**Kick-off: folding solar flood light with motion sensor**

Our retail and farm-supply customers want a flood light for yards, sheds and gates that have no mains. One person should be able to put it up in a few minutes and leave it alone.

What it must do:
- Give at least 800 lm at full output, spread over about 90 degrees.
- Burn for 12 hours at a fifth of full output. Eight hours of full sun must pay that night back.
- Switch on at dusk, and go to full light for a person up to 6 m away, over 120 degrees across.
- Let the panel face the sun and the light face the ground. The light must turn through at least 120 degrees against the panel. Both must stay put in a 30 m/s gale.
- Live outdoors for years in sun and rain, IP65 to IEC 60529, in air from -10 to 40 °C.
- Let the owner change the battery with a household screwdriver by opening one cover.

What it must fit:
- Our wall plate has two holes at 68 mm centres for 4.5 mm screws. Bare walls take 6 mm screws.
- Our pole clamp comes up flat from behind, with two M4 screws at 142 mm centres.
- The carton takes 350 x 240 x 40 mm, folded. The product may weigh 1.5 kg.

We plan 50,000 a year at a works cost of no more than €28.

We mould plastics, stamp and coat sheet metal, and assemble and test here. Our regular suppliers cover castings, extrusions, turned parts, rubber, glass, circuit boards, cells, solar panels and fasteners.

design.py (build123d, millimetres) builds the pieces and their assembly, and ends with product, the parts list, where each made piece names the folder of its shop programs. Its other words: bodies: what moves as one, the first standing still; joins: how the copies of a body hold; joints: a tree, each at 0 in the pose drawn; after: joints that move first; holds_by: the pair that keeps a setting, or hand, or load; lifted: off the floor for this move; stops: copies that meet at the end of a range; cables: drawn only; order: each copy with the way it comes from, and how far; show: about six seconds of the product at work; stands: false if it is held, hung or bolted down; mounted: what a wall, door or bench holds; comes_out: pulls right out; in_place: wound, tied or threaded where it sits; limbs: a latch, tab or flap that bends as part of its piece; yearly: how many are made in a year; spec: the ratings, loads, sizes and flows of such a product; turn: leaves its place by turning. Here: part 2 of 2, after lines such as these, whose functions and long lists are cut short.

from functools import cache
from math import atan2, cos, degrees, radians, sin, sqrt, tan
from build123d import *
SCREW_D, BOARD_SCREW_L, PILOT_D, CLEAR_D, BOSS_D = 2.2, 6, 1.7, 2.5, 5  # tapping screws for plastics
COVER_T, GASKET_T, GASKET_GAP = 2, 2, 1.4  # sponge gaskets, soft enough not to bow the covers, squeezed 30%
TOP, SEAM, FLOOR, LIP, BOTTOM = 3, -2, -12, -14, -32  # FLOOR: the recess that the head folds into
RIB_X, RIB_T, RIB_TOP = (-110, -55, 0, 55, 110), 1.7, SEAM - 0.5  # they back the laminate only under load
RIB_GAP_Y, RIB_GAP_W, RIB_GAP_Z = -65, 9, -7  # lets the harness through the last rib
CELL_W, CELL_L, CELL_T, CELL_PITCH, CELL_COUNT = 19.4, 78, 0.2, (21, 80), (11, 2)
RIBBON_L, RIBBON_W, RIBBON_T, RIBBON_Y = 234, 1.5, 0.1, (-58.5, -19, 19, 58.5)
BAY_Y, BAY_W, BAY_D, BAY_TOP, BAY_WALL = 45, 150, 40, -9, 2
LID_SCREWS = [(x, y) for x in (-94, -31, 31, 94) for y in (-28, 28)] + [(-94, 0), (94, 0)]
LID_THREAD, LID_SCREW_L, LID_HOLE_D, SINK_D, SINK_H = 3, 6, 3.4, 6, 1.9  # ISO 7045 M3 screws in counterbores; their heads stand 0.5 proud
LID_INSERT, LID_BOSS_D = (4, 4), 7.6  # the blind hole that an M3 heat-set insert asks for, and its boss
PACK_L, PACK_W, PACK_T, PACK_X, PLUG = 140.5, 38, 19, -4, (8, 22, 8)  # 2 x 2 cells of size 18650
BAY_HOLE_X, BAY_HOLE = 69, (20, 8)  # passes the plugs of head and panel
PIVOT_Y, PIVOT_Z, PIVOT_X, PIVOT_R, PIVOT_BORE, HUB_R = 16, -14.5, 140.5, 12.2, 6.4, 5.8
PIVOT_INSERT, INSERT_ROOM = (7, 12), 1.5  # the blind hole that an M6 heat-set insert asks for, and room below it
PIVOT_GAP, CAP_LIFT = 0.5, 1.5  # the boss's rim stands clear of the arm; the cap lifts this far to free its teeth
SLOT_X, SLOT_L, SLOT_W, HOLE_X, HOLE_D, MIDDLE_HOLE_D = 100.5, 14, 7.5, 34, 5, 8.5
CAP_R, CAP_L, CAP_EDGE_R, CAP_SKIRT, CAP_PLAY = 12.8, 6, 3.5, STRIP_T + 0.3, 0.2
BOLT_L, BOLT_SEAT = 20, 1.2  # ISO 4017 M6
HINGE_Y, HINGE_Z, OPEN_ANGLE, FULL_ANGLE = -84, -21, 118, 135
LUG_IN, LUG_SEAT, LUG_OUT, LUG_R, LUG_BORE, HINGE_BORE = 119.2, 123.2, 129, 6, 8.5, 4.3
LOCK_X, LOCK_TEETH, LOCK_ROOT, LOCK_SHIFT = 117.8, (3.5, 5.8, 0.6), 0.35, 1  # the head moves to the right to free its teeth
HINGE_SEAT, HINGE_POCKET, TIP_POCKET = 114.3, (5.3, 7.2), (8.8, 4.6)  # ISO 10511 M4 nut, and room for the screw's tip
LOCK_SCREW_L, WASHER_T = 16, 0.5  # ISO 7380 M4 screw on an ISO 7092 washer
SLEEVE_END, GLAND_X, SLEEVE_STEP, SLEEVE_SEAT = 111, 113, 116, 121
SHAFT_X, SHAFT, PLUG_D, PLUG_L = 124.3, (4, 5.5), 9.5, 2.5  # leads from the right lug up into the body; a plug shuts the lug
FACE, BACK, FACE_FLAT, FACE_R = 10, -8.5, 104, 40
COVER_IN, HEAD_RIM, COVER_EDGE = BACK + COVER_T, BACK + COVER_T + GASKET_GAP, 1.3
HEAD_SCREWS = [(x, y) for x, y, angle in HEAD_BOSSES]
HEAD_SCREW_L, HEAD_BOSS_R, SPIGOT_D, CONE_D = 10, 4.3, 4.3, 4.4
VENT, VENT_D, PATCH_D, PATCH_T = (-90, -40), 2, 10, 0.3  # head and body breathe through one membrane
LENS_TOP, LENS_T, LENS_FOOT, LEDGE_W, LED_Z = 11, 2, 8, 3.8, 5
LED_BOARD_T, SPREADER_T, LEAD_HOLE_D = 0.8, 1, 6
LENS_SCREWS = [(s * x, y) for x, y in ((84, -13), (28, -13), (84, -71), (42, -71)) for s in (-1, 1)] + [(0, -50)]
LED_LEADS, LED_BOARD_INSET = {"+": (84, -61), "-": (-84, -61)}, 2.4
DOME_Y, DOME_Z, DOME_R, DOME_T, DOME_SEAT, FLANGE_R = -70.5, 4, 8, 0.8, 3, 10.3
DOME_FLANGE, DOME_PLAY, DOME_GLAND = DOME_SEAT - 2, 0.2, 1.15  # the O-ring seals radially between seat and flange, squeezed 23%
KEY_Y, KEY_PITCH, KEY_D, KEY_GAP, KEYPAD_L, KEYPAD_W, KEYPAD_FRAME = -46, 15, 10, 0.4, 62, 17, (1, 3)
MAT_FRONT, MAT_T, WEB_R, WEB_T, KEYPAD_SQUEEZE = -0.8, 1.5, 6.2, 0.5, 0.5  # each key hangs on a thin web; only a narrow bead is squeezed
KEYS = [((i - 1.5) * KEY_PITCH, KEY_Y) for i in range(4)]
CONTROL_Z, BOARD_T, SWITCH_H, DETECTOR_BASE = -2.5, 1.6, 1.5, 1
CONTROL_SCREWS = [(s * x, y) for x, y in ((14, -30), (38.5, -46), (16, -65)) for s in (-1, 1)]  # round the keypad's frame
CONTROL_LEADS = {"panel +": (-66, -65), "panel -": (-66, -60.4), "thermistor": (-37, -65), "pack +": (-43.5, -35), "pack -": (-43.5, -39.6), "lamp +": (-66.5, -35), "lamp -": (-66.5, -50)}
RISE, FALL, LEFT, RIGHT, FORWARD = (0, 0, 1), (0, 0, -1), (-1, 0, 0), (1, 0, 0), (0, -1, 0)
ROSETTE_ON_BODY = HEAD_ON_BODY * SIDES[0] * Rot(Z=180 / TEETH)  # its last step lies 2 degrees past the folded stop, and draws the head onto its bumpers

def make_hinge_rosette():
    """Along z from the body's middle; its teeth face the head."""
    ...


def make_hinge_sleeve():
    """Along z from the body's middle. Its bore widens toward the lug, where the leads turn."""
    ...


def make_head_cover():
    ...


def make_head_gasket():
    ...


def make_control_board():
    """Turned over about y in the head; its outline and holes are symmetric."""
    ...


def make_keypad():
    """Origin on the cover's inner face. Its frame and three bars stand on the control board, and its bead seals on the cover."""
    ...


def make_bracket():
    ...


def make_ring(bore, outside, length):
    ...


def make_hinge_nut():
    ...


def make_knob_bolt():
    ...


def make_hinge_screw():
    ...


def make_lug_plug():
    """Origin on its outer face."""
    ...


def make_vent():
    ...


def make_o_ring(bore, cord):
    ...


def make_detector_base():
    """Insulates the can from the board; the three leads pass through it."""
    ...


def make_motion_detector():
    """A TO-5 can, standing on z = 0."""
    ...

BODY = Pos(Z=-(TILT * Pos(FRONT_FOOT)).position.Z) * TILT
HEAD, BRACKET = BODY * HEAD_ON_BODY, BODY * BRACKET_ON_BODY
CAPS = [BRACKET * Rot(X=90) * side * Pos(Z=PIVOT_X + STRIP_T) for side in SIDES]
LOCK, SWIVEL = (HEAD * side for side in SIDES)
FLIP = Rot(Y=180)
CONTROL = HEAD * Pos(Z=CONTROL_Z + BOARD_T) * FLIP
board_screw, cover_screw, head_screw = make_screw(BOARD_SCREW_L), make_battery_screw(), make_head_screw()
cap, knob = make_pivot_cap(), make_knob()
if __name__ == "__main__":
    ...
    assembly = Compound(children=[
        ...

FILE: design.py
        HEAD * Pos(0, DOME_Y, (DOME_SEAT + DOME_FLANGE) / 2) * make_o_ring(16, 1.5),  # Dome seal-1
        CONTROL * make_control_board(),  # Control board-1
        CONTROL * Pos(Y=DOME_Y) * FLIP * make_detector_base(),  # Detector base-1
        CONTROL * Pos(0, DOME_Y, -DETECTOR_BASE) * FLIP * make_motion_detector(),  # Motion detector-1
        *[HEAD * Pos(x, y, CONTROL_Z + BOARD_T) * board_screw for x, y in CONTROL_SCREWS],  # Board screw
        HEAD * Pos(0, KEY_Y, COVER_IN) * make_keypad(),  # Keypad-1

        HEAD * Pos(*VENT, COVER_IN) * make_vent(),  # Vent-1
        HEAD * Pos(Z=COVER_IN) * make_head_gasket(),  # Head gasket-1
        HEAD * make_head_cover(),  # Head cover-1
        *[HEAD * Pos(x, y, BACK + 0.1) * FLIP * head_screw for x, y in HEAD_SCREWS],  # Head screw
        LOCK * Pos(Z=HINGE_SEAT) * FLIP * make_hinge_nut(),  # Hinge nut-1
        BODY * ROSETTE_ON_BODY * make_hinge_rosette(),  # Hinge rosette-1
        LOCK * Pos(Z=LUG_SEAT) * make_ring(4.3, 8, WASHER_T),  # Hinge washer-1
        LOCK * Pos(Z=LUG_SEAT + WASHER_T) * make_hinge_screw(),  # Hinge screw-1
        SWIVEL * make_hinge_sleeve(),  # Hinge sleeve-1
        SWIVEL * Pos(Z=GLAND_X + 0.75) * make_o_ring(5.5, 1.5),  # Sleeve seal-1
        SWIVEL * Pos(Z=LUG_OUT) * make_lug_plug(),  # Lug plug-1
        BRACKET * make_bracket(),  # Bracket-1
        *[place * cap for place in CAPS],  # Pivot cap
        *[place * Pos(Z=CAP_L) * knob for place in CAPS],  # Knob
        *[place * Pos(Z=CAP_L + BOLT_SEAT) * make_knob_bolt() for place in CAPS],  # Knob bolt
    ])


def at(frame, *point):
    return [round(v, 3) for v in (frame * Pos(*point)).position]


def way(frame, *direction):
    return [round(v, 4) for v in (frame * Pos(*direction)).position - frame.position]


def copies(name, count):
    return [f"{name}-{i + 1}" for i in range(count)]


def run(body, frame, *points):
    """A lead's way on one body, through (point, direction)."""
    return [[body, at(frame, *point), way(frame, *heading)] for point, heading in points]


def wire(colour, through, d=1.3):
    return {"d": d, "finish": f"{colour} rubber", "through": through}


def between_boards(start, end):
    """The level run of a lead in the gap between the two boards."""
    heading = (Vector(end) - Vector(start)).normalized()
    return [(tuple(Vector(*point, BETWEEN) + heading * step), tuple(heading)) for point, step in ((start, 2.5), (end, -2.5))]


def out_of_bay(y):
    """From the plugs up through the bay's roof."""
    return [((BAY_HOLE_X, BAY_Y + y, z), RISE) for z in (BOTTOM + COVER_T + (PACK_T + PLUG[2]) / 2, BAY_TOP + BAY_WALL)]


def harness_lead(n, lead):
    """From its socket in the bay under the laminate, down the right lug and along the hinge's axis to its pad."""
    row, y, z = 1.4 * (n - 2), 1.15 * cos(radians(72 * n)), 1.15 * sin(radians(72 * n))
    return (run("body", BODY, *out_of_bay(row), ((LANE_X - row, PIVOT_Y, WIRE_Z), FORWARD), ((LANE_X - row, RIB_GAP_Y + 15, WIRE_Z), FORWARD), ((RIB_X[-1], RIB_GAP_Y + row, WIRE_Z), RIGHT),
                ((SHAFT_X + (-1) ** n * 0.7, HINGE_Y + row / 1.5, FLOOR - 3), FALL))
            + run("body", HEAD, ((SLEEVE_SEAT - 1, y, z), LEFT))
            + run("head", HEAD, ((SLEEVE_END, y, z), LEFT), *between_boards((FAN[0], FAN[1] + row), LEADS[lead]), ((*LEADS[lead], CONTROL_Z + BOARD_T), FALL)))


# Wiring: five silicone leads, soldered in the head and plugged in the bay, only twist as the head swings
WIRE_Z, BETWEEN, LANE_X, FAN = SEAM - 2.5, 0.6, 82, (103, -7)
LEADS = {lead: (-x, y) for lead, (x, y) in CONTROL_LEADS.items()}
CORES = {"panel +": "yellow", "panel -": "blue", "thermistor": "white", "pack -": "black", "pack +": "red"}
PANEL_PADS = {"panel +": ((LANE_X, 76), 7), "panel -": ((LANE_X, 70), 5.5)}  # on the laminate's back, and the place in its plug
CABLES = [
    *[wire(colour, harness_lead(n, lead)) for n, (lead, colour) in enumerate(CORES.items())],
    *[wire(CORES[lead], run("body", BODY, *out_of_bay(pin), ((*pad, SEAM), RISE))) for lead, (pad, pin) in PANEL_PADS.items()],
    *[wire(colour, run("head", HEAD, ((*LEADS[f"lamp {pole}"], CONTROL_Z + BOARD_T), RISE), *between_boards(LEADS[f"lamp {pole}"], LED_LEADS[pole]), ((*LED_LEADS[pole], LED_Z - LED_BOARD_T), RISE)), 1.6)
      for pole, colour in (("+", "red"), ("-", "black"))],
]

BLACK = "#1f2120 plastic"
LAMINATE = "solar laminate 6 W 5.5 V, 256 x 181, 22 cut cells under a clear film"
DETECTOR = "PIR detector AM312 3 V, TO-5 on an insulating base"
CELLS, RIBBONS = copies("Solar cell", CELL_COUNT[0] * CELL_COUNT[1]), copies("Cell ribbon", len(RIBBON_Y))
PANEL = ["Panel backing-1", *CELLS, *RIBBONS]
BATTERY_SCREWS, LED_SCREWS = copies("Battery screw", len(LID_SCREWS)), copies("Lens screw", len(LENS_SCREWS))
BOARD_SCREWS, COVER_SCREWS = copies("Board screw", len(CONTROL_SCREWS)), copies("Head screw", len(HEAD_SCREWS))
COVER_INSERTS = copies("Cover insert", len(LID_SCREWS))
ABOVE, BELOW, AHEAD, BEHIND = way(BODY, *RISE), way(BODY, *FALL), way(HEAD, *RISE), way(HEAD, *FALL)
SLACK, KNOB_TURNS = 540, 11  # degrees that a knob or the lock screw is undone to free its teeth; turns that take a knob out
BOARD_TAPPING = {"bought": f"TAPPING {SCREW_D}x{BOARD_SCREW_L}", "material": "stainless steel 304"}

product = {
    "name": "Folding solar LED flood light with motion sensor",
    "yearly": 50000,
    "pieces": {
        # the PC-ABS and PC are UV-stabilised grades, the gaskets closed-cell silicone sponge, the pad soft polyurethane foam
        "Body shell": {"folder": "body_shell", "material": "PC-ABS", "finish": BLACK},
        "Panel rim": {"folder": "panel_rim", "material": "PC-ABS", "finish": BLACK},
        "Battery cover": {"folder": "battery_cover", "material": "PC-ABS", "finish": BLACK},
        "Battery gasket": {"folder": "battery_gasket", "material": "foam", "finish": "black rubber"},
        "Battery pad": {"folder": "battery_pad", "material": "foam", "finish": "black rubber"},
        "Head shell": {"folder": "head_shell", "material": "PC-ABS", "finish": BLACK},
        "Head cover": {"folder": "head_cover", "material": "PC-ABS", "finish": BLACK},
        "Head gasket": {"folder": "head_gasket", "material": "foam", "finish": "black rubber"},
        "Lens gasket": {"folder": "lens_gasket", "material": "foam", "finish": "#a9adad rubber"},
        "Lens plate": {"folder": "lens_plate", "material": "PC", "finish": "clear"},
        "LED board": {"folder": "led_board", "material": "FR4", "finish": "#f0f1f2 plastic"},
        "Heat spreader": {"folder": "heat_spreader", "material": "aluminium 1050-H14", "finish": "aluminium"},
        "Hinge rosette": {"folder": "hinge_rosette", "material": "PC-ABS", "finish": BLACK},
        "Hinge sleeve": {"folder": "hinge_sleeve", "material": "PC-ABS", "finish": BLACK},
        "Control board": {"folder": "control_board", "material": "FR4", "finish": "green plastic"},
        "Sensor dome": {"folder": "sensor_dome", "material": "HDPE", "finish": "#e4e6e4 plastic"},
        "Keypad": {"folder": "keypad", "material": "silicone", "finish": "white rubber"},  # translucent: the status lights shine through it
        "Bracket": {"folder": "bracket", "material": "structural steel S355", "finish": "#232524 paint"},
        "Pivot cap": {"folder": "pivot_cap", "material": "PC-ABS", "finish": BLACK},
        "Knob": {"folder": "knob", "material": "PA6-GF30", "finish": BLACK},
        "Panel backing": {"bought": LAMINATE, "material": "FR4", "finish": "white plastic", "grams": 180},
        "Solar cell": {"bought": LAMINATE, "material": "silicon", "finish": "#383a41 plastic", "grams": 0.7},
        "Cell ribbon": {"bought": LAMINATE, "material": "copper", "finish": "#d8d6cc plastic", "grams": 0.3},
        "Battery pack": {"bought": "Li-ion pack 3.7 V 7200 mAh, four 18650 cells, with protection board, NTC thermistor and 3-way plug", "finish": "blue plastic", "grams": 185},
        "Motion detector": {"bought": DETECTOR, "finish": "nickel", "grams": 1},
        "Detector base": {"bought": DETECTOR, "material": "PA6", "finish": "black plastic", "grams": 0.1},
        "Dome seal": {"bought": "ORING 16x1.5", "material": "silicone"},
        "Sleeve seal": {"bought": "ORING 5.5x1.5", "material": "silicone"},
        "Panel seal": {"bought": "neutral-cure silicone sealant, 10 ml", "material": "silicone", "finish": "black rubber", "grams": 10},

        "Lug plug": {"bought": f"rubber blanking bung {PLUG_D} x {PLUG_L}", "material": "rubber EPDM", "finish": "black rubber", "grams": 0.2},
        "Vent": {"bought": f"self-adhesive ePTFE membrane vent {PATCH_D} mm, IP67", "material": "PTFE", "finish": "white plastic", "grams": 0.02},
        "Battery screw": {"bought": f"ISO7045 M{LID_THREAD}x{LID_SCREW_L}", "material": "stainless steel 304"},
        "Cover insert": {"bought": f"INSERT M{LID_THREAD}x{LID_INSERT[1]}"},
        "Lens screw": BOARD_TAPPING, "Board screw": BOARD_TAPPING,
        "Head screw": {"bought": f"countersunk tapping screw for plastics {SCREW_D} x {HEAD_SCREW_L}, cross recess", "material": "stainless steel 304", "grams": 0.25,
                       "threads": [{"male": True, "d": SCREW_D, "pitch": -1, "from": [0, 0, -1.1], "to": [0, 0, -HEAD_SCREW_L]}]},
        "Hinge screw": {"bought": f"ISO7380 M4x{LOCK_SCREW_L}", "material": "stainless steel 304", "finish": "blackened steel"},
        "Hinge washer": {"bought": f"small washer ISO 7092, 4.3 x 8 x {WASHER_T}", "material": "stainless steel 304", "finish": "blackened steel", "grams": 0.14},
        "Hinge nut": {"bought": "ISO10511 M4", "material": "stainless steel 304"},
        "Knob bolt": {"bought": f"ISO4017 M6x{BOLT_L}", "material": "stainless steel 304"},
        "Pivot nut": {"bought": f"INSERT M6x{PIVOT_INSERT[1]}"},
    },
    "bodies": {
        "bracket": ["Bracket-1"],
        "body": ["Body shell-1", "Panel rim-1", "Panel seal-1", *PANEL, "Battery pad-1", "Battery pack-1", "Battery gasket-1", "Battery cover-1", *BATTERY_SCREWS,
                 *COVER_INSERTS, *copies("Pivot nut", 2), "Hinge rosette-1", "Hinge washer-1", "Hinge sleeve-1", "Lug plug-1"],
        "head": ["Head shell-1", "Lens gasket-1", "Lens plate-1", "LED board-1", "Heat spreader-1", *LED_SCREWS, "Sensor dome-1", "Dome seal-1", "Control board-1", "Detector base-1", "Motion detector-1",
                 *BOARD_SCREWS, "Keypad-1", "Vent-1", "Head gasket-1", "Head cover-1", *COVER_SCREWS, "Hinge nut-1", "Sleeve seal-1"],
        "lock screw": ["Hinge screw-1"],
        "left cap": ["Pivot cap-1"],
        "right cap": ["Pivot cap-2"],
        "left knob": ["Knob-1", "Knob bolt-1"],
        "right knob": ["Knob-2", "Knob bolt-2"],
    },
    "joins": [
        ["Panel rim-1", "Body shell-1", "glue"], ["Panel seal-1", "Panel rim-1", "glue"], ["Panel backing-1", "Panel seal-1", "glue"],
        ["Hinge sleeve-1", "Body shell-1", "glue"], ["Hinge rosette-1", "Body shell-1", "glue"],
        ["Battery pad-1", "Body shell-1", "glue"], ["Battery gasket-1", "Battery cover-1", "glue"], ["Vent-1", "Head cover-1", "glue"],  # self-adhesive
        ["Heat spreader-1", "LED board-1", "glue"],  # by an insulating thermal film, which is left undrawn
        *[[cell, "Panel backing-1", "glue"] for cell in CELLS],  # laminated by the panel's maker
        *[[ribbon, CELLS[i // 2], "solder"] for i, ribbon in enumerate(RIBBONS)],
        ["Detector base-1", "Control board-1", "solder"],  # by the detector's three leads, which are left undrawn
        ["Lug plug-1", "Body shell-1", "press"], *[[nut, "Body shell-1", "press"] for nut in copies("Pivot nut", 2) + COVER_INSERTS],
        *[[f"Knob-{i}", f"Knob bolt-{i}", "overmould"] for i in (1, 2)],
    ],
    "joints": [
        # the right cap holds the tilt as the left one does
        {"name": "tilt", "type": "hinge", "on": "bracket", "moves": "body", "at": at(BRACKET, 0, 0, 0), "axis": LEFT, "lifted": True, "holds_by": ["Pivot cap-1", "Body shell-1"],
         "after": {"left knob": SLACK, "right knob": SLACK, "left cap": CAP_LIFT, "right cap": CAP_LIFT, "lock screw": SLACK, "swing.slide": -LOCK_SHIFT, "swing.turn": -OPEN_ANGLE}},
        {"name": "swing", "type": "turn-slide", "on": "body", "moves": "head", "at": at(HEAD, 0, 0, 0), "axis": LEFT, "lifted": True, "holds_by": ["Hinge rosette-1", "Head shell-1"],
         "range": {"turn": [-OPEN_ANGLE, FULL_ANGLE - OPEN_ANGLE], "slide": [-LOCK_SHIFT, 0]}, "after": {"lock screw": SLACK, "swing.slide": -LOCK_SHIFT}},
        {"name": "lock screw", "type": "screw", "on": "head", "moves": "lock screw", "at": at(HEAD, 0, 0, 0), "axis": LEFT, "pitch": 0.7, "range": [0, 10 * 360], "comes_out": True},
        *[joint for side, axis in (("left", LEFT), ("right", RIGHT)) for joint in (
            {"name": f"{side} knob", "type": "screw", "on": "body", "moves": f"{side} knob", "at": at(BRACKET, 0, 0, 0), "axis": axis, "pitch": 1, "range": [0, KNOB_TURNS * 360], "comes_out": True},
            {"name": f"{side} cap", "type": "slide", "on": "bracket", "moves": f"{side} cap", "at": at(BRACKET, 0, 0, 0), "axis": axis, "range": [0, CAP_L], "comes_out": True,
             "after": {f"{side} knob": KNOB_TURNS * 360}})],
    ],
    "stops": [{"joint": "swing.turn", "at": -OPEN_ANGLE, "between": ["Head cover-1", "Body shell-1"]},
              {"joint": "swing.turn", "at": FULL_ANGLE - OPEN_ANGLE, "between": ["Head shell-1", "Body shell-1"]},
              *[{"joint": "swing.slide", "at": end, "between": ["Head shell-1", stop]} for end, stop in ((-LOCK_SHIFT, "Body shell-1"), (0, "Hinge rosette-1"))],
              *[{"joint": joint, "at": 0, "between": [cap, "Bracket-1"]} for joint, cap in (("left cap", "Pivot cap-1"), ("right cap", "Pivot cap-2"))]],
    "limbs": [{"name": f"key {n}", "of": "Keypad-1", "box": [[x - WEB_R, -WEB_R, -2], [x + WEB_R, WEB_R, 3]], "at": at(HEAD, x, y + WEB_R, COVER_IN), "axis": LEFT, "range": [0, 6]}
              for n, (x, y) in enumerate(KEYS, 1)],
    "cables": CABLES,
    "order": [
        {"put": ["Body shell-1"]},
        {"put": ["Pivot nut-1"], "from": LEFT, "travel": 20}, {"put": ["Pivot nut-2"], "from": RIGHT, "travel": 20},
        {"put": COVER_INSERTS, "from": BELOW, "travel": 20},
        {"put": ["Hinge rosette-1"], "from": RIGHT, "travel": 10},
        {"group": "board", "steps": [{"put": ["Control board-1"]}, {"put": ["Detector base-1", "Motion detector-1"], "from": AHEAD, "travel": 20}]},
        {"group": "cover", "steps": [
            {"put": ["Head cover-1"]},
            *[{"put": put, "from": AHEAD, "travel": 20} for put in (["Keypad-1", "Head gasket-1", "Vent-1"], ["@board"], BOARD_SCREWS)]]},
        {"group": "lamp", "steps": [{"put": ["LED board-1"]}, {"put": ["Heat spreader-1"], "from": BEHIND, "travel": 10}]},
        {"group": "head", "steps": [  # shut and tested as a unit, its leads hanging from the gland
            {"put": ["Head shell-1"]},
            *[{"put": put, "from": AHEAD, "travel": 20} for put in (["Lens gasket-1"], ["Lens plate-1"])],
            *[{"put": put, "from": BEHIND, "travel": 30} for put in (["@lamp"], LED_SCREWS, ["Dome seal-1"], ["Sensor dome-1"], ["Hinge nut-1"], ["@cover"], COVER_SCREWS)],
            {"put": ["Sleeve seal-1"], "from": RIGHT, "travel": 10}]},
        {"put": ["@head"], "path": [[LOCK_SHIFT - 0.1, 0, 0], way(HEAD, 0, -40, 0)]},
        *[{"put": [put], "from": LEFT, "travel": 35} for put in ("Hinge washer-1", "Hinge screw-1")],
        # the sleeve is threaded over the leads, which then go up into the open body and get their sockets
        *[{"put": [put], "from": RIGHT, "travel": 35} for put in ("Hinge sleeve-1", "Lug plug-1")],
        {"group": "roof", "steps": [{"put": ["Panel rim-1"]}, {"put": ["Panel seal-1"], "in_place": "poured"}, {"put": PANEL, "from": BELOW, "travel": 20}]},
        {"put": ["@roof"], "from": ABOVE, "travel": 20},
        {"group": "lid", "steps": [{"put": ["Battery cover-1"]}, {"put": ["Battery gasket-1"], "from": ABOVE, "travel": 10}]},
        *[{"put": put, "from": BELOW, "travel": 40} for put in (["Battery pad-1"], ["Battery pack-1"], ["@lid"], BATTERY_SCREWS)],
        {"put": ["Bracket-1"], "from": way(BRACKET, *FALL), "travel": 45},
        *[step for i, side in ((1, LEFT), (2, RIGHT)) for step in (
            {"put": [f"Pivot cap-{i}"], "from": side, "travel": 15},
            {"group": f"knob {i}", "steps": [{"put": [f"Knob bolt-{i}"]}, {"put": [f"Knob-{i}"], "from": side, "travel": 10}]},  # moulded round the bolt's head
            {"put": [f"@knob {i}"], "from": side, "travel": 40})],
    ],
    "show": [{"move": {"left knob": SLACK, "right knob": SLACK, "left cap": CAP_LIFT, "right cap": CAP_LIFT, "lock screw": SLACK, "swing.slide": -LOCK_SHIFT}, "seconds": 0.8},
             {"move": {"tilt": 15}, "seconds": 0.7}, {"move": {"swing.turn": -OPEN_ANGLE}, "seconds": 1.2}, {"move": {"swing.turn": -15}, "seconds": 1.2},
             {"move": {"left knob": 0, "right knob": 0, "left cap": 0, "right cap": 0, "lock screw": 0, "swing.slide": 0}, "seconds": 0.8},
             {"move": {"key 1": 6}, "seconds": 0.2}, {"move": {"key 1": 0}, "light": True, "seconds": 1.5}],
    "stands": False, "mounted": ["Bracket-1"],
    "spec": {"volts": 3.7, "watts": 10, "ip": 65, "grams": 1320, "mates": [["Bracket-1", f"holes {2 * HOLE_X}"]],
             "loads": [{"on": "Panel backing-1", "newtons": 40, "way": BELOW}, {"on": "Head shell-1", "newtons": 16, "way": BEHIND}]},  # a gale of 30 m/s
}
